**Long-reach handling robot with vacuum gripper**

**Who needs it and why**
- Packing plants that run and repair their own lines. One robot has to serve conveyors on every side of it.

**Product**
- A six-axis industrial robot arm with a vacuum gripper, anchored to the hall floor. The control cabinet is bought and stands apart.

**Work**
- Reach 3,110 mm, from the turning axis to the wrist centre
- 20 kg at the tool flange, gripper included, centred up to 0.2 m from the wrist's tilting axis and 0.1 m from the flange's axis
- Goods up to 15 kg, carried level, with flat tops of at least 320 × 160 mm
- Tops lie 0.8 to 1.2 m above the floor; at most 50 mm of reach may be lost there
- A full turn about the upright axis
- Three main axes at 175°/s or more
- Repeats within ±0.5 mm

**Site**
- Floor space 1.1 × 1.1 m; total mass 900 kg at most
- 400 V three-phase, 2.5 kW on average; air at 6 bar
- Tool flange to ISO 9409-1-50-4-M6
- No grease on the goods

**Safety**
- If electricity fails, the arm doesn't sink and the goods stay held
- The three main axes end at mechanical stops that hold against their drives

**Upkeep by the plant's own fitters**
- A knocked wrist is exchanged within two hours
- Gearboxes are regreased without dismantling
- Unplugging the cabinet doesn't lose the axis positions

**Business**
- 400 a year
- Build cost €38,000 without the cabinet
- The maker is a foundry and machine shop. It can't grind gear teeth or heat-treat its castings.

The designer's answer:

## What 3.1 m of reach costs

The worst case is the arm stretched level. I estimate 40 kg for the lower arm, 85 kg for the elbow with its motors, 18 kg for the forearm and 15 kg for the wrist. The shoulder (J2) then holds (40×0.5 + 85×1.15 + 18×1.9 + 15×2.7 + 20×3.16) × 9.81 = 2.5 kNm. The elbow (J3) holds about 0.75 kNm. Only 0.6 kNm of the shoulder's load is payload, so the arm's own mass decides the layout.

The links are 1,150 and 1,800 mm, with offsets of 150 mm at the shoulder and 190 mm at the elbow: 150 + 1,150 + √(1,800² + 190²) = 3,110 mm.

The cup lips hang 268 mm under the wrist centre. For goods 1.2 m high, the wrist must stand at 1,468 mm. With the robot on the floor, its shoulder at 565 mm, that costs 141 mm of reach. A 480 mm pedestal raises the shoulder to 1,045 mm and cuts the loss to 30 mm.

## Layout choices

| Choice | Taken | Alternative, and why it loses |
|---|---|---|
| Link material | Cast aluminium | Iron with the same walls adds 68 kg to the lower arm and about 47 kg to the elbow castings. J2 then needs 3.4 kNm against 3.1 rated, and the machine passes 900 kg |
| Lower arm | Beside the forearm's plane | A central arm stops the forearm from folding past it |
| Shoulder balance | None | J2's motor holds the load with 19 Nm of its 30 Nm stall torque; a balancer would add upkeep |
| J5 and J6 motors | In the elbow | At the wrist they put 8 kg at the far end, 40% of the payload, and their cables must turn with J4 |
| J1 stop | Trailing slider | A fixed dog and block use up part of the circle |

## Drives

| Axis | Load, Nm | Reducer rated / peak, Nm | Motor |
|---|---|---|---|
| J1 | acceleration only | 1,960 / 4,900 | 5.5 kW, 133:1 |
| J2 | 2,500 | 3,136 / 7,840 | 5.5 kW, 133:1 |
| J3 | 750 | 1,176 / 2,940 | 2.5 kW, 126:1 |
| J4 | 44, load tilted and 0.1 m off axis | 99 / 281 | 1 kW, 91:1 |
| J5 | 39 | 44 / 96 | 1 kW, 92:1 |
| J6 | 20, load 0.1 m off axis | 25 / 56 | 1 kW, 50:1 |

One arc minute of play is 0.9 mm at full reach, so J1 to J3 get cycloidal reducers and the wrist gets strain wave units. At 4,000 rpm, their motors give 180°/s on J1 and J2, and 190°/s on J3. Three motor sizes serve six axes, which helps the cost and the fitter's shelf.

On these three axes, the reducers' own bearings carry the links, J2's from a single cheek on the turret. J1 and J3 are hollow for the cables.

## Links as cast

The lower arm's beam is about 169 × 105 mm at its waist, with walls of 12 to 13 mm. Its section modulus is some 245 cm³, so even J2's full peak gives 7.84 kNm / 245 cm³ = 32 MPa in bending. A356 without heat treatment yields at about 80 MPa, so the lower arm bears that peak without a furnace.

The forearm narrows to Ø108 outside and Ø92 inside. That leaves some 58 cm³, so J3's full peak gives at most 2.94 kNm / 58 cm³ = 51 MPa, also under the yield point. Fatigue of the untreated castings, at their notches and screw holes, isn't shown and is to be worked out before release.

## Driving the wrist from the elbow

J5 is driven through a 25 mm tube, and J6 through a 12 mm rod inside it. A free rod from elbow to wrist flange, 1.07 m long, would whirl near 1,300 rpm, yet J6 needs 5,000. Needle cups at both ends of each tube length cut the longest span to about 465 mm, which lifts the whirl to about 6,700 rpm.

Both shafts part at the wrist's flange and slide on keys. With the gripper and its lines off, twelve M6 screws therefore free the wrist as a unit, and an adapter keeps the forearm's shafts in place.

## A full turn, and still a stop

A dog under the turret pushes a slider along an arc groove, 27° each way, on to a pad. J1 thus keeps its ±180°, with the stops 2° beyond. At about 0.2 m radius, 4,900 Nm makes 25 kN. A honeycomb block behind each pad holds that, and crushes 46 mm at 33 kN in an overrun: 1.5 kJ. J2 and J3 meet urethane buffers, at about 32 and 18 kN.

## Gripper

Eighteen cups stand in a 6 × 3 grid at 47 mm pitch, 274 × 133 mm over their lips. At 60 kPa, a 35 mm lip opening gives 58 N, so all cups give 1.04 kN. Lifting 15 kg at 10 m/s² takes 0.3 kN. There are two zones, each with its own ejector, and neighbouring columns hang on different ones. For each zone, a 5 mm passage drilled lengthwise above the manifold's channels joins three columns, as the gasket leaves no room beside them; an M6 plug closes its end. The valves are normally open, so a power cut leaves the vacuum on while there is air.

## Materials and processes at 400 a year

The cost aim rules out steel moulds for links of this size, so they are sand-cast round cores, with drafted walls and machined seats. Flat covers are laser-cut.

| Pieces | Material | Process |
|---|---|---|
| Pedestal | S235 | laser-cut, bent, welded |
| Base; turret | cast iron; ductile iron | sand-cast, milled |
| Lower arm, elbow and J4 housings, forearm, wrist housing, hoods, cable duct | A356 | sand-cast, machined |
| Flat covers, user panel, valve brackets | 5052 | laser-cut, brackets bent |
| Base hatches, dress plate, filler lid | S235 | laser-cut |
| Stop dog, its plates and the slider's keeper; slider | S235; 42CrMo4 | milled and laser-cut; milled |
| Spindle, seal ring, cable pipes, bearing carriers, tool flange | C45 | turned |
| J4 clamp ring | C45 | laser-cut |
| Cross shafts, hubs, axles, couplings | 42CrMo4 | turned, ground |
| Long tubes and rods | hardened shafting | sawn, ground |
| Tilt housing, manifold | 6061 | milled; manifold also deep-drilled |
| Cup plate, gripper spacer | 6061 | laser-cut |
| Wrist adapter, steady, gripper stem | 6061 | turned |
| Gasket | foam | die-cut |

All gears are bought hardened and ground. Motors, reducers, bearings, seals, connectors, valves, ejectors and cups are bought too.

## Cables and air

One harness rises through a 70 mm bore in J1, crosses to the lower arm on the J2 axis, and enters the elbow through a 45 mm bore in J3. Its wires lie loose in a braid, clipped on both sides of each joint, so each can twist by itself. The gripper's hose and two cables run outside along the forearm. Batteries in the base keep the encoders' turn counts while the cabinet is unplugged.

## Assembly and service

The arm is built on a stand from J1 outward. The wrist is built and shimmed on the bench, then slid on. After the J3 motor, hub cover and cable duct, the harness goes in, its clips are closed at mid-range, and the other covers follow. The robot is set on its pedestal last, and the gripper fitted. Each gear room has a grease inlet and an outlet.

## Check against the brief

- **Reach, height of goods:** met; 3,110 mm, with 30 mm lost at worst.
- **20 kg at 0.2 m:** met at rest, on the estimated masses; J5 is tightest, 39 of 44 Nm.
- **Goods:** size and mass met; the cups fit the smallest top, and 15 kg plus about 4 kg of gripper stays under 20 kg. The cups' sideways grip in fast turns is to be tested.
- **Full turn:** met; 360°.
- **Speed:** the gearing allows at least 179°/s, but J1, J2 and J3 miss the target with a full load at full reach. At 175°/s on J1, the load is flung outward with 29 m/s², and (15 kg × 0.268 m + 4 kg × 0.19 m) × 29 m/s² = 139 Nm on J5 exceeds its peak of 96 Nm. J5 thus allows J1 only about 145°/s there, and less for tall goods, whose centre hangs lower. At a friction of 0.5 and the usual twofold margin, the cups hold 15 kg against only 0.5 × (1,040 N / 30 kg − 9.8 m/s²) = 12 m/s² sideways, so the controller keeps J1 to 110°/s there, and to J5's limit where tall goods make that lower. J2 and J3 fling the load outward too, 2.96 m and 1.81 m from their axes, so the controller keeps them to 115 and 145°/s, or to J5's limit where tall goods make that lower, and all three slower when they move together. Lifting a full load at 175°/s at full reach takes 2,500 Nm × 3.05 rad/s = 7.6 kW from J2's 5.5 kW motor, and without the goods still (2,500 − 15 × 3.16 × 9.81) Nm × 3.05 rad/s = 6.2 kW; to be tested. On 5.5 kW it manages only 126°/s loaded and 155°/s without goods, so J2 misses the target even without goods, and needs a stronger motor unless its maker allows that overload for a lift. That motor's frame, and its seat in the turret, are to be worked out.
- **±0.5 mm:** to be tested.
- **Floor space, mass:** met; 1,000 × 960 mm, about 800 kg. The pull on the four floor anchors is still to be worked out.
- **Supply, flange:** 400 V, 6 bar and the ISO flange met; 2.5 kW average to be tested.
- **No grease on goods:** lip seals and O-rings fitted; to be tested.
- **Power failure:** met for the arm, and for the goods while air is on; missed for the goods in a plant-wide cut. J2's brake holds 35 Nm against 19, J3's 12 against 6. How long the non-return valves hold without air is to be tested. A plant-wide cut also stops the compressor, so the robot needs an air receiver of its own, behind a non-return valve that keeps other machines from draining it; its size is to be worked out from the ejectors' air use and the time that the goods must hang.
- **Stops:** sized for the reducers' peak torques. J1's motor could give about twice that, so the amplifiers limit the motors to 36 Nm on J1, 58 on J2 and 23 on J3; to be tested. An overrun of J1 at full speed is missed, as the trade-offs show. So is one of J2 or J3: their buffers, 20 and 10 mm high, take at most 32 kN × 20 mm = 0.64 kJ and 18 kN × 10 mm = 0.18 kJ, while 20 kg at full stretch and 175°/s alone brings 0.93 and 0.38 kJ. Both need absorbers with a longer stroke. The strength of their lugs and blocks isn't shown either; it must be worked out with the arm's weight added, which brings J2's rear stop to (7.84 + 2.5) kNm / 0.25 m = 41 kN.
- **Wrist in two hours:** to be tested.
- **Regreasing:** the gear rooms have ports; whether new grease also reaches the J5 and J6 strain wave units is to be tested.
- **Axis positions:** met while the four D cells in the base last; how long that is must be worked out from the encoders' current.
- **€38,000:** not costed; sand castings, laser-cut covers and shared motors serve it. The parts list must be priced before release.

Trade-offs, one of which must still be cured:
- With this gripper, 15 kg of goods held on their side load J5 with over 47 Nm. Full loads must stay level.
- A stretched arm at full speed carries about ½ × 590 kg m² × (3.05 rad/s)² = 2.7 kJ into the J1 stop, against 1.5 kJ. The controller and brakes must prevent that. In case they fail, the crush blocks must take about 3.7 kJ, since J1's spinning rotor and gears bring 1 kJ more, and a switch at the slider must cut J1's drive. At 33 kN that is 112 mm of crush, from blocks now 70 mm long. Blocks of 170 mm would end some 25 mm outside the base on their present line, so groove, slider and base are to be worked out anew.
- If one vacuum zone fails, the worst cup carries 23 of 58 N at rest, and 45 N in a lift at 10 m/s². With each ejector on its own half of the gripper, it would carry 53 N at rest, and the goods could drop in any motion. In fast turns they still may, so the plant puts up a fence with interlocked gates, wired to the cabinet's stop circuit, and the manual forbids running the robot without it.
- Near the ends of J6's ±450°, the gripper's lines bend too tightly; work is kept to ±180°.

To the buyer: the model that follows still lacks the longer J1 stop with its switch, the absorbers for J2 and J3, the stronger J2 motor and the air receiver, and these hold up its release. How long must the goods hang in a plant-wide power cut? Are 110°/s on J1, 115°/s on J2 and 145°/s on J3 enough for 15 kg at full reach, since 175°/s takes a larger J5 reducer and twice the suction?

design.py (build123d, millimetres) builds the pieces and their assembly, and ends with product, the parts list, where each made piece names the folder of its shop programs. Its other words: bodies: what moves as one, the first standing still; joins: how the copies of a body hold; joints: a tree, each at 0 in the pose drawn; stops: copies that meet at the end of a range; loops: pins that close a linkage; couples: gears, screws, belts and cables; followers: pushed along until they touch; order: each copy with the way it comes from, and how far; show: about six seconds of the product at work; stands: false if it is held, hung or bolted down; mounted: what a wall, door or bench holds; pushed: stays until it is moved on; yearly: how many are made in a year; spec: the ratings, loads, sizes and flows of such a product; drives: what moves each axis; tools: tool points with their payload; harnesses: wires and cables with their ends, holds and runs, cut to length; tolerances: datums, sizes and fits that matter, by piece. Part 1 of 6:

FILE: design.py
"""Six-axis long-reach industrial arm (20 kg, 3110 mm) on a pedestal, with a vacuum gripper."""
import functools
import math
from typing import NamedTuple

from build123d import *


# ---------------------------------------------------------------- kinds of feature
PITCH = {3: 0.5, 4: 0.7, 5: 0.8, 6: 1, 8: 1.25, 10: 1.5, 12: 1.75, 16: 2, 20: 2.5}
CLEARANCE = {3: 3.4, 4: 4.5, 5: 5.5, 6: 6.6, 8: 9, 10: 11, 12: 13.5, 16: 17.5, 20: 24}
CAP_HEAD = {3: (5.5, 2.5), 4: (7, 3), 5: (8.5, 4), 6: (10, 5), 8: (13, 6), 10: (16, 8), 12: (18, 10), 16: (24, 14)}  # ISO 4762 head, key
SUNK_HEAD = {4: (8.96, 2.5), 6: (13.44, 4), 10: (22.4, 6)}  # ISO 10642 head, key
KEYS = {12: (4, 2.5, 1.5), 16: (5, 3, 2), 22: (6, 3.5, 2.5), 25: (6, 2.5, 1.5), 32: (10, 5, 3), 35: (6, 2.5, 1.5), 45: (8, 3, 2)}  # DIN 6885: width, sunk, proud
KEY_PLAY = 0.3
LEAD_IN = 0.5
DRAFT = 1
DOWN = (Align.CENTER, Align.CENTER, Align.MAX)


def facing(way, x=0, y=0, z=0):
    """The plane through a point that looks along +X, -Y and so on."""
    normal = [float(way[0] + "1") * (axis == way[1]) for axis in "XYZ"]
    return Plane((x, y, z), x_dir=(0, 1, 0) if way[1] == "X" else (1, 0, 0), z_dir=normal)


def polar(radius, angle, centre=(0, 0)):
    return (centre[0] + radius * math.cos(math.radians(angle)), centre[1] + radius * math.sin(math.radians(angle)))


def circle_of(count, pcd, start=0, spread=(0,), centre=(0, 0)):
    """Points on a pitch circle; with spread, a cluster at each place."""
    return [polar(pcd / 2, start + 360 * k / count + s, centre) for k in range(count) for s in spread]


def corners(width, height, centre=(0, 0)):
    return [(centre[0] + i * width / 2, centre[1] + j * height / 2) for i, j in ((1, 1), (-1, 1), (-1, -1), (1, -1))]


def touching(centre, radius, start, side):
    """Where a line from the start point touches a circle."""
    bearing = math.atan2(start[1] - centre[1], start[0] - centre[0])
    return polar(radius, math.degrees(bearing + side * math.acos(radius / math.dist(centre, start))), centre)


def sides(outline):
    return list(zip(outline, outline[1:] + outline[:1]))


def clipped(outline, nx, ny, limit):
    """The part of a convex outline where nx * x + ny * y stays under the limit."""
    kept = []
    for a, b in sides(outline):
        over_a, over_b = nx * a[0] + ny * a[1] - limit, nx * b[0] + ny * b[1] - limit
        if over_a <= 0:
            kept.append(a)
        if over_a * over_b < 0:
            t = over_a / (over_a - over_b)
            kept.append((a[0] + t * (b[0] - a[0]), a[1] + t * (b[1] - a[1])))
    return kept


def outward(a, b):
    return ((b[1] - a[1]) / math.dist(a, b), (a[0] - b[0]) / math.dist(a, b))


def inset(outline, by):
    """A convex, anticlockwise outline drawn in all round."""
    result = outline
    for a, b in sides(outline):
        nx, ny = outward(a, b)
        result = clipped(result, nx, ny, nx * a[0] + ny * a[1] - by)
    return result


def spaced(outline, pitch):
    """Screw places: one at each corner, and evenly between."""
    return [(a[0] + (b[0] - a[0]) * k / n, a[1] + (b[1] - a[1]) * k / n) for a, b in sides(outline) for n in [max(round(math.dist(a, b) / pitch), 1)] for k in range(n)]


def rim_of(plane, facets):
    """The outline that a body's facets (point, normal) leave on a plane."""
    outline = corners(4000, 4000)
    for point, normal in facets:
        normal = Vector(normal)
        outline = clipped(outline, normal.dot(plane.x_dir), normal.dot(plane.y_dir), normal.dot(Vector(point) - plane.origin))
    return outline


def radial(frame, radius, angle, height):
    """The plane that looks outward from a round about the frame's z."""
    return Plane(frame.location * Plane((*polar(radius, angle), height), x_dir=(0, 0, 1), z_dir=(*polar(1, angle), 0)).location)


def seen_from(frame, plane):
    return Plane(frame.location.inverse() * plane.location)


class Holes(NamedTuple):
    """Holes that go into a face. kind: "drill" (through), "tap", "tap through", "ream", "seat" (a fit) or "recess".

    mouth: how deep under the face a seat begins, with its lead-in."""
    plane: Plane
    d: float
    depth: float
    kind: str
    points: list = [(0, 0)]
    mouth: float = 0


class Screws(NamedTuple):
    """A screwed joint: the plane is the joint face and looks toward the heads."""
    plane: Plane
    points: list
    d: int
    length: int
    grip: float

    def tapped(self, frame=Plane.XY):
        return Holes(seen_from(frame, self.plane), self.d, math.ceil(self.length - self.grip + 1.5 * PITCH[self.d]), "tap", self.points)

    def clear(self, frame=Plane.XY):
        return Holes(seen_from(frame, self.plane.offset(self.grip)), CLEARANCE[self.d], self.grip, "drill", self.points)

    def sunk(self, depth, frame=Plane.XY):
        return Holes(seen_from(frame, self.plane.offset(self.grip + depth)), CAP_HEAD[self.d][0] + 1.5, depth, "recess", self.points)

    def heads(self, link, under=0):
        return [link * self.plane.location * Pos(x, y, self.grip - under) for x, y in self.points]

    def on(self, link):
        return [head * make_cap_screw(self.d, self.length) for head in self.heads(link)]

    def port(self, d, depth, frame=Plane.XY):
        """A plug's thread, and the drilled way behind it."""
        return [self.tapped(frame), Holes(seen_from(frame, self.plane), d, depth, "drill", self.points)]


class Bearing(NamedTuple):
    bore: float
    outside: float
    width: float

    @property
    def grip(self):
        """The interference of a pressed ring: k5 on the shaft, K7 to J7 in the housing."""
        return TIGHT if self.bore >= 60 else TIGHT / 2

    @property
    def seat(self):
        return self.outside - self.grip

    @property
    def journal(self):
        return self.bore + self.grip


class Gear(NamedTuple):
    module: float
    teeth: int

    @property
    def radius(self):
        return self.module * self.teeth / 2

    @property
    def tip(self):
        return self.radius + self.module

    def meshing(self, other, phase, bearing):
        """The angle at which this gear meshes with another, which stands at phase and sees it at that bearing."""
        return bearing + 180 + 180 / self.teeth - (phase - bearing) * other.teeth / self.teeth


class Motor(NamedTuple):
    """A flanged servomotor: z = 0 on its flange, the shaft toward +z."""
    side: float
    flange: float
    stator: float
    brake: float
    encoder: float
    encoder_d: float
    pilot_d: float
    pcd: float
    screw: int
    screw_length: int
    shaft_d: int
    shaft: float
    rotor_d: float

    def screws(self, plane):
        return Screws(Plane(plane.origin, plane.x_dir, -plane.z_dir), circle_of(4, self.pcd, 45), self.screw, self.screw_length, self.flange)

    def seat(self, plane, depth=6, mouth=0):
        return [Holes(self.screws(plane).plane, self.pilot_d, depth, "seat", mouth=mouth), self.screws(plane).tapped()]


class Cycloid(NamedTuple):
    """A two-stage cycloidal reducer: z = 0 where its case is bolted on, the output toward +z."""
    flange_d: float
    flange: float
    body_d: float
    length: float
    spigot_d: float
    pilot_d: float
    bore: float
    main: Bearing
    pins: int
    pin_circle: float
    pin_d: float
    throw: float
    sun: Gear
    planet: Gear
    crank_d: float
    eccentric_d: float
    output: float
    disc: float

    @property
    def ratio(self):
        return 1 + self.pins * self.planet.teeth / self.sun.teeth

    @property
    def cranks(self):
        return circle_of(3, 2 * (self.sun.radius + self.planet.radius))

    @property
    def disc_z(self):
        return [self.length - self.output - k * (self.disc + 1) for k in (2, 1)]

    @property
    def plate_z(self):
        return self.disc_z[0] - 1 - self.main.width

    @property
    def planet_z(self):
        return self.plate_z - 1 - self.disc


class Cartridge(NamedTuple):
    """A flanged carrier for a cross shaft of the wrist; lengths count from the forearm's axis."""
    bearing: Bearing
    nose: float
    nose_d: float
    body: float
    body_d: float
    floor: float
    flange_d: float
    pcd: float


class Shaft(NamedTuple):
    """A length of hardened, ground shafting between two stations of the forearm; all else counts from its rear end.

    keyed: at the rear, at the front. eased: how far each end is ground down to a slip fit. journal: from, to, between two snap rings.
    cups: how deep the needle cup lies in each end."""
    bore: float
    d: int
    start: float
    end: float
    keyed: tuple = (True, True)
    eased: tuple = (0, 0)
    journal: tuple = ()
    cups: tuple = ()

    @property
    def length(self):
        return self.end - self.start

    @property
    def keys(self):
        return [z for z, keyed in zip(key_places(self.length, SEAL_TAPER[1]), self.keyed) if keyed]

    @property
    def grooves(self):
        return [(z, z + THIN_GROOVE) for z in (self.journal[0] - THIN_GROOVE, self.journal[1])] if self.journal else []

    @property
    def cup_places(self):
        return (self.cups[0], self.length - self.cups[1] - NEEDLE.width)

    @property
    def seats(self):
        """Diameter, from, to; the way to a deep seat is relieved."""
        rear, front = ([(NEEDLE.outside + CUP_RELIEF, 0, depth), (NEEDLE.outside, depth, depth + NEEDLE.width)] if depth > NEEDLE.width
                       else [(NEEDLE.outside, 0, depth + NEEDLE.width)] for depth in self.cups)
        return rear + [(d, self.length - end, self.length - start) for d, start, end in front]

    @property
    def ends(self):
        """The two ends' profiles: tapered, where bearings, and the sleeve that leads the seals over the keyseats, go on."""
        full, slip, taper = self.d / 2, (self.d - FIT) / 2, SEAL_TAPER[1] - LEAD_IN
        rear, front = ([(slip - 0.4, 0), (slip, taper), (slip, run - 1), (full, run)] if run else [(full - 0.4, 0), (full, taper)] for run in self.eased)
        return rear, [(r, self.length - z) for r, z in front[::-1]]


# ---------------------------------------------------------------- axes and pose
PEDESTAL_H = 480
SHOULDER_X, SHOULDER_Z = 150, 565
LOWER_ARM, ELBOW_OFFSET, FOREARM, HAND = 1150, 190, 1800, 100
SWING, LEAN, DIP = 30, 58, 14.5  # J1 from the base's front, lower arm back from upright, forearm below level
J1_RANGE, J2_RANGE = (-180, 180), (-90, 135)  # from the base's front, forward from upright
J3_RANGE = (-241.5, 84.5)
OVERRUN = 2  # the hard stops of J1 to J3 stand so many degrees outside these ranges

# Each link's frame has x forward, y along the shoulder axis toward the lower arm, z up.
BASE = Pos(0, 0, PEDESTAL_H)
TURRET = BASE * Rot(0, 0, SWING - 90)
ARM = TURRET * Pos(SHOULDER_X, 0, SHOULDER_Z) * Rot(0, -LEAN, 0)
ELBOW = ARM * Pos(0, 0, LOWER_ARM) * Rot(0, LEAN + DIP, 0)
FORE = ELBOW * Pos(0, 0, ELBOW_OFFSET)
WRIST = FORE * Pos(FOREARM, 0, 0)
TILT = WRIST * Rot(0, -DIP, 0)
TOOL = TILT * Pos(0, 0, -HAND) * Rot(0, 0, 90 - SWING)

# ---------------------------------------------------------------- drives
MAIN_MOTOR = Motor(160, 15, 145, 45, 45, 90, 130, 184, 10, 30, 32, 58, 96)
ELBOW_MOTOR = Motor(130, 12, 120, 40, 40, 80, 110, 145, 8, 25, 22, 42, 72)
WRIST_MOTOR = Motor(80, 8, 95, 30, 30, 64, 70, 92, 6, 16, 16, 33, 42)
SHAFT_SHOULDER = 6
END_WASHER = 3
SPIGOT = 5
FIT, TIGHT = 0.04, 0.02  # play of a spigot in its seat, grip of a pressed hub
J1_REDUCER = Cycloid(350, 82, 350, 87, 280, 130, 80, Bearing(244, 286, 16), 48, 260, 10, 1.8, Gear(2, 52), Gear(2, 38), 30, 46, 28, 12)
J2_REDUCER = Cycloid(305, 76, 305, 81, 240, 100, 40, Bearing(200, 236, 16), 40, 216, 10, 1.8, Gear(1.75, 16), Gear(1.75, 53), 30, 46, 32, 12)
J3_REDUCER = Cycloid(228, 23, 190, 70, 180, 90, 54, Bearing(150, 176, 12), 48, 160, 6, 1.1, Gear(1.25, 52), Gear(1.25, 38), 18, 26, 22, 10)
J1_WHEEL, J1_PINION = Gear(2.5, 96), Gear(2.5, 26)
J3_WHEEL, J3_PINION = Gear(2, 84), Gear(2, 24)
WHEEL_FACE = (-26, -8)  # the centre gears' large toothing, behind the reducer's case
J1_BEARING, J3_BEARING = Bearing(90, 115, 13), Bearing(60, 78, 10)  # 6818, 6812
J1_SEAL, J3_SEAL, J4_SEAL = Bearing(75, 95, 10), Bearing(50, 65, 8), Bearing(140, 155, 10)
GEAR_ROOM = 29
RUNNING = 0.1  # play inside bought units
LIP_GRIP, RIM_GRIP = 2, 0.3  # a free seal's lip is smaller than its land, and its rubber rim larger than its seat (ISO 6194)
MOTOR_CORD, REDUCER_CORD = 1.5, 3
MOTOR_O_RINGS = {motor: (motor.pilot_d + 3, MOTOR_CORD) for motor in (MAIN_MOTOR, ELBOW_MOTOR, WRIST_MOTOR)}
REDUCER_O_RINGS = {unit: (unit.spigot_d + 5, REDUCER_CORD) for unit in (J1_REDUCER, J2_REDUCER, J3_REDUCER)}
SOCKET_IN, SOCKET_OUT, NUT_T = 20, 18, 4
TOOL_SOCKET_D, UNION_D = 20, 14
SOCKET_FLANGE, SOCKET_BODY, SOCKET_CUTOUT, SOCKET_FIXING = (43, 93, 4), (43, 73, 29), (35, 60), (32, 83)  # heavy-duty bulkhead housing, size 10 B
SOCKET_LEVER, LEVER_PIVOT, LEVER_WIDTH, LEVER_T = [(8, 8), (22, 8), (54, 30), (54, 44), (8, 44)], (15, 15), 57, 2  # each of its two locking levers, shut
WRIST_WHEEL, WRIST_PINION = Gear(1.5, 80), Gear(1.5, 44)
J5_SPUR, J5_IDLER, J5_INPUT, J6_SPUR = Gear(1.5, 54), Gear(1.5, 64), Gear(1.5, 34), Gear(1.5, 36)
J5_MITRE, J6_MITRE = Gear(2, 30), Gear(1.5, 22)
MITRE_TOE, MITRE_BACK = 0.73, 2.2  # the teeth's small end, as a share of the large one; the back cone under the pitch line, in modules
BACKLASH = 0.025  # of each gear, in modules; the motor-speed stages reach 19 m/s, so every gear is bought with hardened and ground flanks
CLIP_T, CLIP_WIDTH = 2, 16
B6001, B6005, B6807, B6901 = Bearing(12, 28, 8), Bearing(25, 47, 12), Bearing(35, 47, 7), Bearing(12, 24, 6)
J4_BEARING, NEEDLE = Bearing(130, 160, 15), Bearing(12, 16, 14)
THRUST, COLLAR, ROD_SEAL, TUBE_SEAL = Bearing(12, 21, 5), Bearing(12, 24, 8), Bearing(12, 16, 3), Bearing(25, 40, 7)
BORE_RING, HUB_RING, RING_GROOVE = Bearing(43.6, 48.2, 1.5), Bearing(33.9, 38.5, 1.5), 1.6  # snap rings SB 47 and SW 35, as they sit in their grooves
IDLER_RING, TUBE_RING, THIN_GROOVE = Bearing(25.7, 28.7, 1.2), Bearing(24.3, 27.3, 1.2), 1.3  # SB 28 and SW 25
SHAFT_SHIM, TUBE_SHIM = Bearing(12, 16, 0.5), Bearing(25, 35, 0.5)  # behind each mitre gear; chosen from 0.1 to 0.9 in steps of 0.05, to set its mesh
END_CAP, END_DRAW = Bearing(4.5, 16, 3), 0.5  # a countersunk washer draws a gear or bearing home; the shaft ends short of it
RELIEF, SHOULDER = 1.5, 3  # a housing is stepped back behind a bearing, so that only the outer ring bears on it
SEAL_TAPER = (1.2, 3)  # on a shaft's end that is pushed through a lip seal: off the radius, along the shaft
J2_WASHER, J3_WASHER = Bearing(17, 30, 3), Bearing(13, 24, 2.5)  # ISO 7089, 300 HV: under 250 MPa on the cast aluminium

# ---------------------------------------------------------------- pedestal
FLOOR_PLATE = (1000, 960, 20)
ANCHORS, ANCHOR_D = corners(880, 840), 22
COLUMN, COLUMN_WALL, COLUMN_BEND = 520, 8, 12
TOP_PLATE = (600, 600, 25)
COLUMN_H = PEDESTAL_H - FLOOR_PLATE[2] - TOP_PLATE[2]
VENT_D = 100
BASE_BOLTS, BASE_BOLT_D, BASE_BOLT_LENGTH, BASE_WASHER = corners(460, 460), 20, 60, Bearing(21, 37, 3)

# ---------------------------------------------------------------- base
FOOT, FOOT_H, FOOT_RELIEF = 540, 32, (340, 12)
BASE_PINS, FOOT_PADS = corners(512, 512), corners(474, 474)  # holes for locating pins
BASE_H, BASE_DECK, BASE_DRAFT = 168, 146, 1.5
BASE_QUARTER = [(266, 192), (203, 192), (175, 267)]
BASE_ROOM_QUARTER = [(250, 160), (198, 160), (165, 251)]
J1_FACE_Z = 268
BASE_TOP = J1_FACE_Z - J1_REDUCER.length
BASE_NECK = (225, 180)
BASE_RIB = [(170, 160), (237, 160), (236, 169), (184, 200), (172, 200)]
BASE_RIB_Y = 170
HATCH, HATCH_WINDOW, HATCH_T, HATCH_Z = (250, 112), (200, 92), 4, 98
PANEL, PANEL_WINDOW = (330, 112), (290, 92)  # the rear hatch, which carries the connectors
HATCHES = [(HATCH, HATCH_WINDOW), (PANEL, PANEL_WINDOW), (HATCH, HATCH_WINDOW)]
HATCH_OUT = 272
HATCH_PLANES = [Plane((*polar(HATCH_OUT, a), HATCH_Z), x_dir=(*polar(1, a + 90), 0), z_dir=(*polar(1, a), 0)) for a in (0, 90, 180)]  # batteries, connectors, service
HATCH_SCREWS = [Screws(plane, corners(size[0] - 22, size[1] - 20), 6, 12, HATCH_T) for plane, (size, _) in zip(HATCH_PLANES, HATCHES)]
TRANSPORT_PLUGS = [Screws(facing(way, y=y, z=148), [(-241, 0), (241, 0)], 16, 16, 0) for way, y in (("-Y", -195), ("+Y", 195))]  # in the holes for lifting eyes
TOP_PAD, TOP_PLUG = corners(110, 44, (200, -160)), Screws(facing("+Z", z=BASE_H + 4), [(242, -165)], 12, 12, 0)
PAD_SCREW = Screws(TOP_PLUG.plane, [(155, -174)], 5, 8, 0)
# J1's trailing stop: the dog pushes a slider along an arc groove behind the reducer and on to a pad, which lets J1 make its full turn
TRACK_PLANE = Plane((0, 0, BASE_TOP), x_dir=(0, 1, 0), z_dir=(0, 0, 1))
TRACK_BOSS, TRACK_R, TRACK_DEPTH, TRACK_CORNER = ((178, 260), 41), (192, 232), 24, 5  # arcs are given as radii and half angle
TRACK_WINGS = ((178, 262), 70)
SLIDER_FOOT, SLIDER_POST, SLIDER_H, SLIDER_ROOT, SLIDER_TRAVEL = ((192.15, 231.85), 13), ((193, 213.5), 6), (23.8, 62), 3, 27
# Behind each pad lies a honeycomb block. It holds the motor's 25 kN, and takes 1500 J of an overrun by crushing 46 mm at 33 kN, after which it is renewed
STOP_PAD, CRUSH_BLOCK = (38, 16, 22), (38, 70, 22)
PAD_ANGLE, TRACK_RUN = SLIDER_TRAVEL + SLIDER_FOOT[1], STOP_PAD[1] + CRUSH_BLOCK[1]
PAD_PLACES, CRUSH_PLACES = ([Rot(0, 0, side * PAD_ANGLE) * Pos(sum(TRACK_R) / 2, side * middle, -TRACK_DEPTH) for side in (1, -1)] for middle in (STOP_PAD[1] / 2, TRACK_RUN - CRUSH_BLOCK[1] / 2))
KEEPER, KEEPER_TAILS, KEEPER_T = ((217, 260), 41), ((217, 232), 60), 15
KEEPER_SCREWS = Screws(TRACK_PLANE, [polar(245, a) for a in range(-36, 37, 12)], 10, 30, KEEPER_T)
J1_PLANE = facing("-Z", z=J1_FACE_Z)
J1_OUTPUT_SCREWS = Screws(facing("-Z", z=BASE_TOP), circle_of(3, 200, 60, (-27, -9, 9, 27)), 16, 60, BASE_TOP - BASE_DECK)
PIPE_FLANGE, PIPE_WALL = 6, 2.5
J1_PIPE_LENGTH, J3_PIPE_LENGTH = 180, 148
J1_PIPE_SCREWS = Screws(facing("-Z", z=BASE_DECK), circle_of(4, J1_SEAL.bore + 18, 45), 5, 16, PIPE_FLANGE)
BASE_CLIP = Screws(facing("-Z", z=100), [(22, -150)], 6, 12, CLIP_T)
EARTH_WASHER = Bearing(6.4, 11, 0.7)
EARTH_STUD = Screws(facing("+Z", z=FOOT_H), [(258, 216), (216, 258)], 6, 12, EARTH_WASHER.width)  # to the floor and to the connector panel
PANEL_STUD, EARTH_NUT = Screws(HATCH_PLANES[1], [(-130, -26)], 6, 12, HATCH_T + EARTH_WASHER.width), (11.5, 5.2)
BASE_HOLES = [
    Holes(facing("+Z", z=FOOT_H), CLEARANCE[BASE_BOLT_D], FOOT_H, "drill", BASE_BOLTS),
    Holes(facing("+Z", z=FOOT_H), 8, FOOT_H, "drill", BASE_PINS),
    Holes(facing("+Z", z=BASE_TOP), J1_REDUCER.pilot_d, SPIGOT + 1, "seat"),
    Holes(facing("+Z", z=BASE_TOP), J1_SEAL.bore, BASE_TOP - BASE_DECK, "seat", mouth=SPIGOT + 1),
    J1_OUTPUT_SCREWS.clear(), J1_PIPE_SCREWS.tapped(), BASE_CLIP.tapped(), EARTH_STUD.tapped(), KEEPER_SCREWS.tapped(), *[s.tapped() for s in (*TRANSPORT_PLUGS, TOP_PLUG, PAD_SCREW, *HATCH_SCREWS)]]
SOCKET_PITCH = 75  # leaves 18 between the levers
PANEL_SOCKETS, PANEL_UNION = {"Arm power": (-SOCKET_PITCH, 0), "Wrist power": (0, 0), "Signal": (SOCKET_PITCH, 0)}, (130, 0)
PANEL_TOOL_SOCKET = (-126, 18)  # the gripper's control cable comes in here
SOCKET_SCREWS = Screws(HATCH_PLANES[1].offset(HATCH_T), [p for place in PANEL_SOCKETS.values() for p in corners(*SOCKET_FIXING, place)], 4, 8, SOCKET_FLANGE[2])
SOCKET_TAPS = Holes(facing("+Z", z=HATCH_T), SOCKET_SCREWS.d, HATCH_T, "tap through", SOCKET_SCREWS.points)
BATTERY_BOX = (150, 68, 38)  # four D cells
BATTERY_SCREWS = Screws(HATCH_PLANES[0], [(-60, 0), (60, 0)], 4, 12, HATCH_T)

# ---------------------------------------------------------------- turret
TURRET_DRUM = [(0, J1_FACE_Z), (215, J1_FACE_Z), (215, 284), (212, 287), (203, 287), (200, 290), (199, 322), (195, 326), (0, 326)]
CHEEK_R, CHEEK_Y, CHEEK_FOOT = 170, (-14, 19), [(-112, 420), (-112, 280), (208, 280)]
J2_FACE_Y, J2_MOTOR_Y, J2_BOSS = 22, -46, (127, -24)
J2_GREASE_ROOM = (100, -16)  # radius, floor
TRAY_SLOPE = 34
TRAY_PLANE = Plane((0, -34, 660), x_dir=(1, 0, 0), z_dir=(0, *polar(1, 180 - TRAY_SLOPE)))
TRAY_FACETS = [((262, 0, 0), (1, 0, 0)), ((262, 0, 453), (0.8, 0, -0.6)), ((-292, 0, 408), (-0.72, 0, -0.69)), ((-292, 0, 0), (-1, 0, 0)),
               ((-25, 0, 673), (-0.26, 0, 0.97)), ((0, 0, 673), (0, 0, 1))]
TRAY_LIP = ((0, -250, 340), (0, -0.5, -0.87))
TRAY_BOTTOM, TRAY_FLOOR, TRAY_WALL = 322, 336, 12
TRAY_RIM = rim_of(TRAY_PLANE, TRAY_FACETS + [TRAY_LIP])
RIM, RIM_DEPTH, RIM_SCREW_INSET = 21, 18, 9
HOOD_FLANGE, HOOD_INSET, HOOD_WALL, HOOD_DRAFT, HOOD_EDGE = 5, 17, 4, 2, 6
SHOULDER_HOOD = [((0, -293, 0), (0, -1, 0)), ((0, 0, 656), (0, 0, 1)), ((15, 0, 656), (-0.24, 0, 0.97)), ((243, -255, 0), (0.66, -0.75, 0)), ((15, -293, 0), (-0.27, -0.96, 0))]
SHOULDER_COVER_SCREWS = Screws(TRAY_PLANE, spaced(inset(TRAY_RIM, RIM_SCREW_INSET), 90), 6, 12, HOOD_FLANGE)
J1_MOTOR_ANGLE, J1_MOTOR_Z = 240, 350
J1_MOTOR_PLANE = facing("-Z", *polar(J1_WHEEL.radius + J1_PINION.radius, J1_MOTOR_ANGLE), J1_MOTOR_Z)
J2_PLANE = facing("+Y", SHOULDER_X, J2_FACE_Y, SHOULDER_Z)
J2_MOTOR_PLANE = facing("+Y", SHOULDER_X, J2_MOTOR_Y, SHOULDER_Z)
J1_CASE_SCREWS = Screws(J1_PLANE, circle_of(16, 322, -J1_MOTOR_ANGLE)[1:], 12, 80, 62)
J2_CASE_SCREWS = Screws(J2_PLANE, circle_of(16, 280, 11), 12, 70, 53)  # sunk in the drum's end
J2_CASE_DIMPLES = [Holes(radial(Plane.XY, J2_REDUCER.flange_d / 2, 22.5 * k, 26), 6, 2, "recess") for k in range(16)]
TUNNEL = corners(98, 60, (-30, 371))
DUCT_FLANGE, DUCT_FLANGE_T = corners(156, 84, (-30, 371)), 10
DUCT_SEAT, DUCT_SEAT_Y = corners(156, 96, (-30, 365)), 50  # roofs the J1 cable pipe over
DUCT_SCREWS = Screws(facing("+Y", -30, DUCT_SEAT_Y, 371), corners(134, 28), 8, 25, DUCT_FLANGE_T)
STOP_R, STOP_ANGLE, BUFFER = 243, 165, (48, 20)  # from the shoulder axis, from upright; diameter, height
BUFFER_PLANE = Plane(Pos(SHOULDER_X, 70, SHOULDER_Z) * Rot(0, STOP_ANGLE, 0) * facing("-X", BUFFER[1], 0, STOP_R).location)
BUFFER_BLOCK = corners(62, 66, (-4, -2))
BUFFER_SCREW = Screws(Plane(BUFFER_PLANE.location * facing("+Y", 4, BUFFER_BLOCK[0][1], -12).location), [(0, 0)], 8, 8, 0)
LUG_BACK = 62  # the same lug of the lower arm meets a second buffer with its back, behind the motor tray
REAR_BUFFER_PLANE = Plane(Pos(SHOULDER_X, 41, SHOULDER_Z) * Rot(0, J2_RANGE[0] - OVERRUN, 0) * facing("+X", LUG_BACK - BUFFER[1], 0, 252).location)
REAR_BLOCK, REAR_BLOCK_RIB = [(-36, -30), (14, -30), (26, 12), (26, 30), (-36, 30)], corners(30, 26, (-21, 0))
DOG_PLATE_R, DOG_PLATE_ANGLE, DOG_PLATE_T = (179, 215), 42, 12
DOG_BAR, DOG_NECK, DOG_X, DOG_Z = (56, 132, 22), (52, 62), 209, 203
DOG_NOSE, DOG_PIN, DOG_CAP, DOG_CAP_X = (36, (14, 0)), (6, 20), (14, 36, 8), 226
DOG_TOP = J1_FACE_Z - DOG_PLATE_T
# The dog is welded to its plate. Two dowels take the blow into the turret, and two 12.9 screws through the neck its tipping moment
DOG_SCREWS = Screws(J1_PLANE, [(197, -20), (197, 20)], 12, 70, 53)
DOG_DOWEL, DOG_DOWELS = (12, 24), circle_of(1, sum(DOG_PLATE_R), 0, (-15, 15))
DOG_END_SCREWS = Screws(J1_PLANE, circle_of(1, sum(DOG_PLATE_R), 0, (-33, 33)), 8, 25, DOG_PLATE_T)
DOG_PLATE_SCREW = Screws(facing("+Z", DOG_CAP_X, 0, DOG_TOP), [(0, 0)], 6, 16, DOG_CAP[2])
# Each gearbox has a grease inlet and, across it, an outlet that is opened while grease is pumped in
J1_GREASE = Screws(Plane((*polar(222, J1_MOTOR_ANGLE), 310), z_dir=(*polar(1, J1_MOTOR_ANGLE), 0)), [(0, 0)], 12, 12, 0)
J1_OUTLET = Screws(facing("+Z", z=TURRET_DRUM[-1][1]), [polar(130, J1_MOTOR_ANGLE - 180)], 8, 8, 0)
J2_GREASE = Screws(facing("-Y", SHOULDER_X, J2_BOSS[1], SHOULDER_Z), [(0, 117)], 8, 8, 0)
J2_OUTLET = Screws(radial(J2_PLANE, CHEEK_R, 21, -20), [(0, 0)], 8, 8, 0)
CHEEK_BOSSES, CHEEK_BOSS = circle_of(1, 300, 90, (-24, 24)), (30, 5)
TRAY_CLIP = Screws(facing("+Z", z=376), [(36, -76)], 6, 12, CLIP_T)
TURRET_LOCATING = Holes(J1_PLANE, 6, TURRET_DRUM[3][1] - J1_FACE_Z, "drill", [polar(208, a) for a in (-45, -75, -110, -150)])  # for the machining fixture
CHEEK_PAD, CHEEK_BEAD = ((310, 2, 560), (28, 30, 84)), ((264, -18, 533), (16, 16, 136))
TRAY_CORNER_WEB = ((247, -20, 646), (24, 16, 34))


def centre_gear_seats(plane, reducer, bearing, seal, wall):
    """The stepped bore behind a hollow reducer: gear room, a slip fit for the bearing's standing ring, lip seal and the way for the cable pipe."""
    relief = GEAR_ROOM + bearing.width + RELIEF
    return [Holes(plane, reducer.spigot_d, GEAR_ROOM, "seat"), Holes(plane, bearing.outside + TIGHT, GEAR_ROOM + bearing.width, "seat", mouth=GEAR_ROOM),
            Holes(plane, bearing.outside - 2 * SHOULDER, relief, "recess"),
            Holes(plane, seal.outside, GEAR_ROOM + bearing.width + seal.width + 2, "seat", mouth=relief), Holes(plane, seal.bore + 6, wall, "recess")]


TURRET_HOLES = [
    *centre_gear_seats(J1_PLANE, J1_REDUCER, J1_BEARING, J1_SEAL, TRAY_FLOOR - J1_FACE_Z), J1_CASE_SCREWS.tapped(), DOG_SCREWS.tapped(),
    *MAIN_MOTOR.seat(J1_MOTOR_PLANE), Holes(MAIN_MOTOR.screws(J1_MOTOR_PLANE).plane, 78, J1_MOTOR_Z - J1_FACE_Z - 5, "recess"),
    Holes(J2_PLANE, J2_REDUCER.spigot_d, 12, "seat"), J2_CASE_SCREWS.tapped(), DUCT_SCREWS.tapped(),
    *MAIN_MOTOR.seat(J2_MOTOR_PLANE, J2_GREASE_ROOM[1] - J2_MOTOR_Y), SHOULDER_COVER_SCREWS.tapped(), *[Holes(plane, 10, 18, "tap") for plane in (BUFFER_PLANE, REAR_BUFFER_PLANE)],
    *J1_GREASE.port(6, 32), *J1_OUTLET.port(6, 30), *J2_GREASE.port(5, 40), *J2_OUTLET.port(6.5, CHEEK_R - J2_GREASE_ROOM[0] + 1), TRAY_CLIP.tapped(), BUFFER_SCREW.tapped(),
    Holes(facing("+X", CHEEK_PAD[0][0] + CHEEK_PAD[1][0] / 2, *CHEEK_PAD[0][1:]), 10, 14, "tap", [(0, -28), (0, 28)]),
    Holes(facing("-Y", SHOULDER_X, CHEEK_Y[0], SHOULDER_Z), 8, 10, "tap", circle_of(1, 304, 90, (-42, 0))), Holes(radial(J2_PLANE, CHEEK_R, -19, -20), 6, 10, "tap"),
    Holes(facing("-Y", SHOULDER_X, CHEEK_Y[0] - CHEEK_BOSS[1], SHOULDER_Z), 8, 10, "tap", CHEEK_BOSSES), TURRET_LOCATING,
    DOG_END_SCREWS.tapped(), Holes(J1_PLANE, DOG_DOWEL[0], DOG_DOWEL[1] - DOG_PLATE_T, "ream", DOG_DOWELS)]

# ---------------------------------------------------------------- cable duct at the shoulder
DUCT_OUTLINE = [(25, 337), (200, 512), (213, 570), (190, 630), (122, 630), (-85, 405), (-85, 337)]
DUCT_Y, DUCT_WALL, DUCT_LIP, DUCT_MOUTH = (248, 302), 6, 14, 98
LID_T = 4
DUCT_LID_PLANE = facing("+Y", y=DUCT_Y[1])
DUCT_LID_SCREWS = Screws(DUCT_LID_PLANE, [(x, -z) for x, z in spaced(inset(DUCT_OUTLINE, 8), 130)], 5, 10, LID_T)
DUCT_CLIP_H = 22
DUCT_CLIP = Screws(facing("+Y", y=DUCT_Y[0] + DUCT_CLIP_H), [(42, -414)], 6, 12, CLIP_T)
DUCT_HOLES = [DUCT_SCREWS.clear(), DUCT_LID_SCREWS.tapped(), DUCT_CLIP.tapped()]

# ---------------------------------------------------------------- lower arm
ARM_HUB_R, ARM_HEAD_R, ARM_HEAD_ANGLE, ARM_WALL, ARM_BLEND = 165, 116, -12, 12, 8
ARM_INNER_Y, ARM_WAIST_Y, ARM_OUTER_Y, ARM_PAD_Y, ARM_PARTING = 106, (118, 222), 235, 238, 140
ARM_BOWL_R, ARM_SKIRT_R, ARM_SKIRT_Y, ARM_FLOOR_Y = 122, (155, 166), 50, (106, 126)
# The beam is waisted in both views. It grows out of a pear-shaped hub, whose skirt shrouds the J2 reducer and whose front flank runs out into the stop lug.
BEAM_FLANK, BEAM_EDGE = [(146, 0, 0), (87, 132, 70), (84, 965, 90), (103, 1050, 150)], 19  # half width, height, radius of the bend
BEAM_SIDE = [(ARM_SKIRT_Y + 2, 22, 42), (ARM_SKIRT_Y + 2, 165, 60), (ARM_WAIST_Y[0], 415, 200), (ARM_WAIST_Y[0], 860, 250), (ARM_INNER_Y, 995, 200), (ARM_INNER_Y, 1300, 0),
             (ARM_OUTER_Y, 1300, 0), (ARM_OUTER_Y, 1025, 150), (ARM_WAIST_Y[1], 920, 250), (ARM_OUTER_Y, 330, 1000), (ARM_OUTER_Y, 125, 120), (210, 36, 42)]  # y, z, radius of the bend
BEAM_ROOM_SIDE = [(64, 40, 30), (64, 163, 60), (130, 413, 200), (130, 860, 250), (124, 930, 200), (124, 1300, 0), (226, 1300, 0), (226, 1050, 150), (210, 920, 250), (223, 330, 1000),
                  (223, 127, 120), (201, 48, 30)]
LUG_ANGLE, LUG_R, LUG_Y = STOP_ANGLE - J2_RANGE[1] - OVERRUN, 276, (24, 102)  # its face, forward from the beam; its tip; from its end to its root
HUB_FLANK, HUB_EDGE = [(*polar(LUG_R + 2, 90 - LUG_ANGLE), 22), (48, 326, 22), (-66, 326, 22)], 6
HUB_SIDE = [(ARM_FLOOR_Y[0] - 2, -200, 0), (ARM_FLOOR_Y[0] - 2, -108, 22), (ARM_SKIRT_Y, -84, 22), (ARM_SKIRT_Y, 172, 15), (LUG_Y[0], 196, 15), (LUG_Y[0], 280, 15),
            (130, 340, 0), (194, 340, 0), (146, -200, 0)]
HUB_ROOM_SIDE = [(LUG_Y[1] + ARM_WALL, -130, 8), (LUG_Y[1] + ARM_WALL, 340, 0), (182, 340, 0), (140, -126, 8)]
J2_OUTPUT_Y, J3_FACE_Y = J2_FACE_Y + J2_REDUCER.length, 30
J3_OUTPUT_Y = J3_FACE_Y + J3_REDUCER.length
J2_WEB, J3_WEB = 26, 27
J2_OUTPUT_SCREWS = Screws(facing("+Y", y=J2_OUTPUT_Y), circle_of(3, 165, 60, (-33, -11, 11, 33)), 16, 50, J2_WEB + J2_WASHER.width)
J3_OUTPUT_SCREWS = Screws(facing("+Y", 0, J3_OUTPUT_Y, LOWER_ARM), circle_of(3, 122, 60, (-39, -13, 13, 39)), 12, 45, J3_WEB + J3_WASHER.width)
J3_PIPE_SCREWS = Screws(J3_OUTPUT_SCREWS.plane.offset(J3_WEB), circle_of(4, J3_SEAL.bore + 18, 45), 5, 16, PIPE_FLANGE)
# J3's stop: a block on the elbow, with a buffer on each side, meets a lug on the lower arm's inner face
J3_STOP_R, J3_STOP_Y, J3_BUFFER, J3_BUFFER_ANGLES = (142, 178), (75, 103), (30, 10), (43, 61)  # the buffers' faces, forward from the elbow's upright
J3_LUG_ANGLES = (J3_BUFFER_ANGLES[0] + J3_RANGE[0] - OVERRUN, J3_BUFFER_ANGLES[1] + J3_RANGE[1] + OVERRUN)
J3_LUG = clipped([polar(J3_STOP_R[r], 90 - J3_LUG_ANGLES[a], (0, LOWER_ARM)) for r, a in ((0, 0), (1, 0), (1, 1), (0, 1))], 1, 0, 88)
LABEL_PAD = corners(100, 100, (0, 496))
HEAD_LUG, HEAD_LUG_Y = [(-88, 1074), (-88, 1134), (-122, 1122), (-122, 1098)], (96, 150)
HEAD_COVER_R, HEAD_COVER_DROP, WINDOW_RIM = 104, 93, 17
HEAD_COVER_PLANE = facing("+Y", 0, ARM_PAD_Y, LOWER_ARM)
HEAD_COVER_FOOT = 86
HEAD_COVER_SCREWS = Screws(HEAD_COVER_PLANE, [polar(96, -a) for a in (0, 60, 120, 180)] + [(x, HEAD_COVER_DROP - 8) for x in (-78, -26, 26, 78)], 5, 12, LID_T)
HUB_PLATE, HUB_PLATE_Z = (140, 140), 220
HUB_COVER_R, HUB_COVER_NECK, HUB_COVER_DEPTH = 59, 94, 88
HUB_COVER_PLANE = facing("+Y", y=ARM_PAD_Y)
HUB_COVER_SCREWS = Screws(HUB_COVER_PLANE, corners(120, 116, (0, -HUB_PLATE_Z)), 5, 12, LID_T)
ARM_CLIP = Screws(facing("+Y", y=148), [(20, -250)], 6, 12, CLIP_T)
ACCESS_D = 16  # the clip is screwed shut through the hub cover, once the harness is in
HUB_COVER_HOLES = [Holes(facing("+Z", z=LID_T), DUCT_MOUTH, LID_T + 1, "recess"), HUB_COVER_SCREWS.clear(HUB_COVER_PLANE), Holes(facing("+Z", z=LID_T), ACCESS_D, LID_T, "drill", ARM_CLIP.points)]
SPOT_FACE = 3
ARM_LOCATING = Holes(facing("-Y", y=ARM_FLOOR_Y[0]), 6, 23, "drill", [(-35, 135), (35, 135), (-60, LOWER_ARM - 66), (60, LOWER_ARM - 66)])  # for the machining fixture, and as drains
ARM_SPOT_FACES = [Holes(J3_PIPE_SCREWS.plane.offset(SPOT_FACE), d, SPOT_FACE, "recess", points) for d, points in ((J3_WASHER.outside + 1, J3_OUTPUT_SCREWS.points), (J3_SEAL.bore + 34, [(0, 0)]))]
ARM_HOLES = [
    Holes(facing("-Y", y=J2_OUTPUT_Y), J2_REDUCER.pilot_d, SPIGOT + 1, "seat"), J2_OUTPUT_SCREWS.clear(),
    Holes(facing("-Y", 0, J3_OUTPUT_Y, LOWER_ARM), J3_REDUCER.pilot_d, SPIGOT + 1, "seat"),
    Holes(facing("-Y", 0, J3_OUTPUT_Y, LOWER_ARM), J3_SEAL.bore, J3_WEB, "seat", mouth=SPIGOT + 1), J3_OUTPUT_SCREWS.clear(),
    J3_PIPE_SCREWS.tapped(), HEAD_COVER_SCREWS.tapped(), HUB_COVER_SCREWS.tapped(), ARM_CLIP.tapped(), ARM_LOCATING, *ARM_SPOT_FACES]

# ---------------------------------------------------------------- elbow
ELBOW_FRONT, ELBOW_SIDE, ELBOW_WALL = 150, 72, 9
ELBOW_FACETS = [((ELBOW_FRONT, 0, 0), (1, 0, 0)), ((0, 0, -32), (0, 0, -1)), ((0, 0, 340), (0, 0, 1)), ((0, ELBOW_SIDE, 0), (0, 1, 0)),
                ((-190, 0, 0), (-1, 0, 0)), ((-105, 0, -32), (-0.66, 0, -0.75))]
ELBOW_SIDE_PLANE = Plane((ELBOW_FRONT, -247, 0), x_dir=(0.96, -0.27, 0), z_dir=(-0.27, -0.96, 0.05))
ELBOW_REAR_PLANE = Plane((-190, 0, 118), x_dir=(0, 1, 0), z_dir=(-0.96, 0, 0.28))
ELBOW_OPENINGS = [(p.origin, p.z_dir) for p in (ELBOW_SIDE_PLANE, ELBOW_REAR_PLANE)]
ELBOW_SIDE_RIM = rim_of(ELBOW_SIDE_PLANE, ELBOW_FACETS + ELBOW_OPENINGS[1:])
ELBOW_REAR_RIM = rim_of(ELBOW_REAR_PLANE, ELBOW_FACETS + ELBOW_OPENINGS[:1])
ELBOW_HOOD = [((0, -262, 0), (-0.05, -1, 0.06)), ((-115, -254, 70), (-0.6, -0.78, -0.15))]
REAR_HOOD = [((-215, 0, 190), (-0.96, 0, 0.28)), ((0, 0, 325), (-0.1, 0, 1))]
ELBOW_COVER_SCREWS = Screws(ELBOW_SIDE_PLANE, spaced(inset(ELBOW_SIDE_RIM, RIM_SCREW_INSET), 90), 5, 12, HOOD_FLANGE)
REAR_COVER_SCREWS = Screws(ELBOW_REAR_PLANE, spaced(inset(ELBOW_REAR_RIM, RIM_SCREW_INSET), 110), 5, 12, HOOD_FLANGE)
J3_HUB_R, J3_HUB_Y, J3_RECESS_R, J3_RECESS_Z = 116, -22, 122, 78
J3_PLANE = facing("+Y", y=J3_FACE_Y)
J3_MOTOR_ANGLE, J3_MOTOR_Y = 220, -32
J3_MOTOR_PLANE = Plane(J3_PLANE.location * Rot(0, 0, J3_MOTOR_ANGLE) * Pos(J3_WHEEL.radius + J3_PINION.radius, 0, J3_MOTOR_Y - J3_FACE_Y))
J3_CASE_SCREWS = Screws(J3_PLANE, circle_of(16, 210, J3_MOTOR_ANGLE)[1:], 10, 40, J3_REDUCER.flange)
J3_GREASE = Screws(facing("-Y", y=J3_HUB_Y), [(40, -70)], 8, 8, 0)
J3_OUTLET = Screws(radial(J3_PLANE, J3_HUB_R, 141, -24), [(0, 0)], 6, 6, 0)
J3_BUFFER_PLANES = [Plane(Rot(0, angle, 0) * facing(way, x, sum(J3_STOP_Y) / 2, sum(J3_STOP_R) / 2).location)
                    for angle, way, x in zip(J3_BUFFER_ANGLES, ("-X", "+X"), (J3_BUFFER[1], -J3_BUFFER[1]))]
WRIST_MOTOR_X, J6_MOTOR_X, GEAR_FLOOR_X = 118, 50, 133
J4_MOTOR_ANGLE, J5_MOTOR_ANGLE = 180, 115
PINION_PLACES = [polar(WRIST_WHEEL.radius + WRIST_PINION.radius, a) for a in (J4_MOTOR_ANGLE, J5_MOTOR_ANGLE)]
WRIST_MOTOR_PLANES = [facing("+X", x, y, z + ELBOW_OFFSET) for x, (y, z) in zip((WRIST_MOTOR_X, WRIST_MOTOR_X, J6_MOTOR_X), PINION_PLACES + [(0, 0)])]
J4_TEETH_X, J5_TEETH_X = (152, 164), (136, 148)
J5_HUB_X, J5_BEARING_X = 110, (114, 128)  # the J5 gear's two bearings are held by a snap ring in the housing and one on its hub
J4_PLANE = facing("+X", ELBOW_FRONT, 0, ELBOW_OFFSET)
J4_FLANGE = [(-172, -52), (-125, -107), (72, -107), (72, 90), (32, 136), (-130, 136), (-172, 60)]
J4_FLANGE_T, J4_LOBES, J4_BARREL_R, J4_LENGTH, J4_GEAR_ROOM, J4_SHOULDER = 25, [(-142, -8), (-143, 66)], 95, 108, 17, 32
J4_HOUSING_SCREWS = Screws(J4_PLANE, [polar(15 * k, a, c) for c, a in (((-120, 104), 40), ((20, 110), -40), ((-133, -68), -50)) for k in (-1, 0, 1)] + [(48, -95), (60, -86)], 8, 40, J4_FLANGE_T)
J4_GREASE = Screws(J4_PLANE.offset(J4_FLANGE_T), [(-112, 22)], 8, 8, 0)
J4_OUTLET = Screws(radial(J4_PLANE, J4_BARREL_R + 1, -45, 67), [(0, 0)], 6, 6, 0)  # beyond the reducer
J4_DOWELS = [(-150, 40), (-60, -94)]
DOWEL, DOWEL_SLIP = (8, 20), 0.03  # the piece that slips on is reamed oversize
USER_PANEL, USER_PANEL_T = (256, 110), 3
USER_PANEL_PLANE = facing("+X", ELBOW_FRONT, -112, 24)
USER_PANEL_SCREWS = Screws(USER_PANEL_PLANE, [(x, y) for x in (-106, -3, 100) for y in (-44, 44)], 6, 10, USER_PANEL_T)
USER_SOCKETS = {"spare": (34, 17, UNION_D), "signal": (70, -20, TOOL_SOCKET_D)}  # x, y, hole
PLUG_WASHER, PLUG_HEAD = Bearing(14.5, 30, 3), (19, 6)
USER_WINDOW = corners(84, 70, (46, 0))
AIR_OUTLET = Holes(facing("+Z", 20, 34, 340), UNION_D + 0.5, ELBOW_WALL, "drill")
ELBOW_CLIP_H = 21
ELBOW_CLIP = Screws(facing("+Z", z=ELBOW_FACETS[1][0][2] + ELBOW_CLIP_H), [(20, -178)], 6, 12, CLIP_T)  # on the J3 axis, as far from the pipe as the housing goes


def ring_groove(x, z=0):
    """The groove for a snap ring that holds bearings behind the station x."""
    return Holes(facing("+X", x + RING_GROOVE, 0, z), BORE_RING.outside, RING_GROOVE, "recess")


def gear_rooms(plane, depth, flip=1):
    return [Holes(plane, 132, depth, "recess"), Holes(plane, 78, depth, "recess", [(y, flip * z) for y, z in PINION_PLACES])]


ELBOW_HOLES = [
    *centre_gear_seats(J3_PLANE, J3_REDUCER, J3_BEARING, J3_SEAL, J3_FACE_Y - J3_HUB_Y + 4), J3_CASE_SCREWS.tapped(),
    *ELBOW_MOTOR.seat(J3_MOTOR_PLANE), Holes(ELBOW_MOTOR.screws(J3_MOTOR_PLANE).plane, 58, J3_FACE_Y - J3_MOTOR_Y - 5, "recess"),
    *gear_rooms(J4_PLANE, ELBOW_FRONT - GEAR_FLOOR_X), Holes(J4_PLANE, B6807.seat, ELBOW_FRONT - J5_BEARING_X[0], "seat", mouth=ELBOW_FRONT - GEAR_FLOOR_X), Holes(J4_PLANE, 43, 40, "recess"),
    *[h for plane in WRIST_MOTOR_PLANES for h in WRIST_MOTOR.seat(plane, GEAR_FLOOR_X - WRIST_MOTOR_X, None)], ring_groove(J5_BEARING_X[1], ELBOW_OFFSET),
    J4_HOUSING_SCREWS.tapped(), Holes(J4_PLANE, DOWEL[0], DOWEL[1] / 2, "ream", J4_DOWELS), USER_PANEL_SCREWS.tapped(),
    ELBOW_COVER_SCREWS.tapped(), REAR_COVER_SCREWS.tapped(), Holes(ELBOW_CLIP.plane, ELBOW_CLIP.d, ELBOW_CLIP_H, "tap through", ELBOW_CLIP.points), AIR_OUTLET,
    *J3_GREASE.port(5, J3_FACE_Y - GEAR_ROOM - J3_HUB_Y), *J3_OUTLET.port(5, J3_HUB_R - J3_REDUCER.spigot_d / 2 + 1), *[Holes(plane, 8, 10, "tap") for plane in J3_BUFFER_PLANES]]

# ---------------------------------------------------------------- J4 and forearm; stations along the forearm from the elbow axis
J4_REDUCER_X = ELBOW_FRONT + J4_SHOULDER
J4_CASE, J4_OUTPUT, J4_INPUT, J4_PILOT_D = Bearing(110, 142, 27), Bearing(45, 110, 44), Bearing(36, 45, 72), 70  # hollow strain wave unit, size 32
SEAL_RING_X, SEAL_RING_T, SEAL_RING_BORE, SEAL_RING_SPIGOT = ELBOW_FRONT + J4_LENGTH, 19, 148, 6  # of steel: its spigot clamps the J4 bearing's outer ring
SPIGOT_O_RING, SPIGOT_GROOVE = (157.6, 1.5), (-4.5, -2.5)
J4_BEARING_X, J4_ABUTMENT = SEAL_RING_X - SEAL_RING_SPIGOT - J4_BEARING.width, 152
FOREARM_X = (SEAL_RING_X + SEAL_RING_T, 1172)
SPINDLE_X = J4_REDUCER_X + J4_OUTPUT.width
J4_CASE_SCREWS = Screws(facing("+X", J4_REDUCER_X), circle_of(12, 130, 15), 5, 35, J4_CASE.width)
J4_OUTPUT_SCREWS = Screws(facing("+X", SPINDLE_X), circle_of(8, 86), 8, 25, 12)
CLAMP_RING = Bearing(108, 138, 8)  # holds the J4 bearing's inner ring against the spindle's shoulder

CLAMP_GAP = 0.6  # stays open under both retainers, so that their screws always bear on the bearing
CLAMP_SCREWS = Screws(facing("-X", J4_BEARING_X + CLAMP_GAP), circle_of(16, 120), 5, 16, CLAMP_RING.width + CLAMP_GAP)
SEAL_RING_SCREWS = Screws(facing("+X", SEAL_RING_X), circle_of(8, 175, 22.5), 8, 40, SEAL_RING_T)
FOREARM_SCREWS = Screws(facing("+X", FOREARM_X[0]), circle_of(4, 126, 45, (-14, 0, 14)), 8, 30, 20)
FOREARM_DOWELS, WRIST_DOWELS = circle_of(2, 118), circle_of(2, 98)
DOWEL_FREE = 0.5  # of a pair of dowel holes in a long casting one locates; the other only clocks, and takes up the error of their pitch
STEADY, STEADY_O_RING = Bearing(36, 105, 22), (101, 2.5)  # closes the J4 gearbox round the J5 tube
STEADY_SEAT, STEADY_FLOAT = 10, 2  # its bearing floats, so that the warm forearm can grow and the steady slides off for a new seal
FOREARM_SKIN = [(71.5, 277), (71.5, 310), (58, 440), (54, 560), (54, 1040), (57, 1120), (57, 1172)]  # radius, station
FOREARM_ROOM = [(46, 277), (46, 980), (39, 1040), (39, 1172)]
ROOT_SEAT = FOREARM_X[0] + FOREARM_SCREWS.grip
ROOT_POCKET = [(ROOT_SEAT, 90), (ROOT_SEAT, 52), (420, 52), (560, 60), (560, 90)]  # station, radius
NOSE_POCKET = [(1050, 60), (1060, 50), (1146, 50), (1150, 60)]
FOREARM_PADS, FOREARM_PAD = [(500, 62), (1035, 64)], (130, 56)  # station, height
ADAPTER_T, ADAPTER_D = 18, 118
ADAPTER_NOSE = (62, 60)  # diameter, length: reaches into the forearm, and carries the shafts' coupling in two bearings
WRIST_FLANGE_X, WRIST_FLANGE_T = FOREARM_X[1] + ADAPTER_T, 14
WRIST_SCREWS = Screws(facing("+X", FOREARM_X[1]), circle_of(4, 102, 45, (-15, 0, 15)), 6, 45, ADAPTER_T + WRIST_FLANGE_T)
WRIST_DOWEL = (6, 32)
ADAPTER_SCREWS = Screws(WRIST_SCREWS.plane, circle_of(2, 98, 90), 6, 30, ADAPTER_T - LEAD_IN)  # keep the adapter on the forearm while the wrist is off
DRESS_PLANE = facing("+Z", FOREARM_PADS[1][0], 0, FOREARM_PADS[1][1])
DRESS_PLATE = (110, 90, 6)
DRESS_SCREWS = Screws(DRESS_PLANE, [(-34, -16), (6, -16)], 6, 14, DRESS_PLATE[2])
DRESS_CLIPS = Screws(DRESS_PLANE.offset(DRESS_PLATE[2]), [(18, 42), (-25, 44), (53, 55)], 6, 8, CLIP_T)
PAD_TAPS = Holes(facing("+Z", FOREARM_PADS[0][0], 0, FOREARM_PADS[0][1]), 6, 8, "tap", corners(110, 40))
PAD_CLIP = DRESS_CLIPS._replace(plane=PAD_TAPS.plane, points=PAD_TAPS.points[:1])
DRESS_TAPS = Holes(facing("+Z", z=DRESS_PLATE[2]), DRESS_CLIPS.d, DRESS_PLATE[2], "tap through", DRESS_CLIPS.points)
J4_HOUSING_FRONT = facing("+Z", z=J4_LENGTH)
J4_HOUSING_HOLES = [
    Holes(J4_HOUSING_FRONT, J4_BEARING.outside, SEAL_RING_X - J4_BEARING_X, "seat"), Holes(J4_HOUSING_FRONT, J4_ABUTMENT, SEAL_RING_X - J4_BEARING_X + RELIEF, "recess"),
    Holes(J4_HOUSING_FRONT, J4_CASE.outside, J4_LENGTH - J4_SHOULDER, "seat", mouth=SEAL_RING_X - J4_BEARING_X + RELIEF),
    *gear_rooms(facing("-Z"), J4_GEAR_ROOM, -1), Holes(facing("-Z"), 100, J4_SHOULDER, "recess"),
    Holes(facing("-Z"), DOWEL[0] + DOWEL_SLIP, DOWEL[1] / 2 + 1, "ream", [(y, -z) for y, z in J4_DOWELS]), J4_HOUSING_SCREWS.clear(J4_PLANE),
    J4_CASE_SCREWS.tapped(facing("+X", ELBOW_FRONT)), SEAL_RING_SCREWS.tapped(facing("+X", ELBOW_FRONT)),
    Holes(facing("+Z", z=J4_FLANGE_T), J4_GREASE.d, J4_FLANGE_T - J4_GEAR_ROOM, "tap through", J4_GREASE.points), *J4_OUTLET.port(5, 26, J4_PLANE)]
SPINDLE_LENGTH = FOREARM_X[0] - SPINDLE_X
SPINDLE_HOLES = [J4_OUTPUT_SCREWS.clear(J4_OUTPUT_SCREWS.plane), FOREARM_SCREWS.tapped(J4_OUTPUT_SCREWS.plane), CLAMP_SCREWS.tapped(J4_OUTPUT_SCREWS.plane),
                 Holes(facing("+Z", z=SPINDLE_LENGTH), DOWEL[0], DOWEL[1] / 2, "ream", FOREARM_DOWELS)]
POCKET_ANGLES = (45, 135, 225, 315)


def dowel_pair(plane, d, depth, points):
    return [Holes(plane, d + play, depth, "ream", [place]) for play, place in zip((DOWEL_SLIP, DOWEL_FREE), points)]


FOREARM_HOLES = [
    FOREARM_SCREWS.clear(), *dowel_pair(facing("-X", FOREARM_X[0]), DOWEL[0], DOWEL[1] / 2 + 1, FOREARM_DOWELS),
    WRIST_SCREWS.tapped(), *dowel_pair(WRIST_SCREWS.plane, WRIST_DOWEL[0], 8, WRIST_DOWELS), DRESS_SCREWS.tapped(), PAD_TAPS,
    *[Holes(radial(Plane.YZ, NOSE_POCKET[1][1], angle, 1103), 5, 6, "tap", [(-20, 0), (20, 0)]) for angle in POCKET_ANGLES], ADAPTER_SCREWS.tapped()]
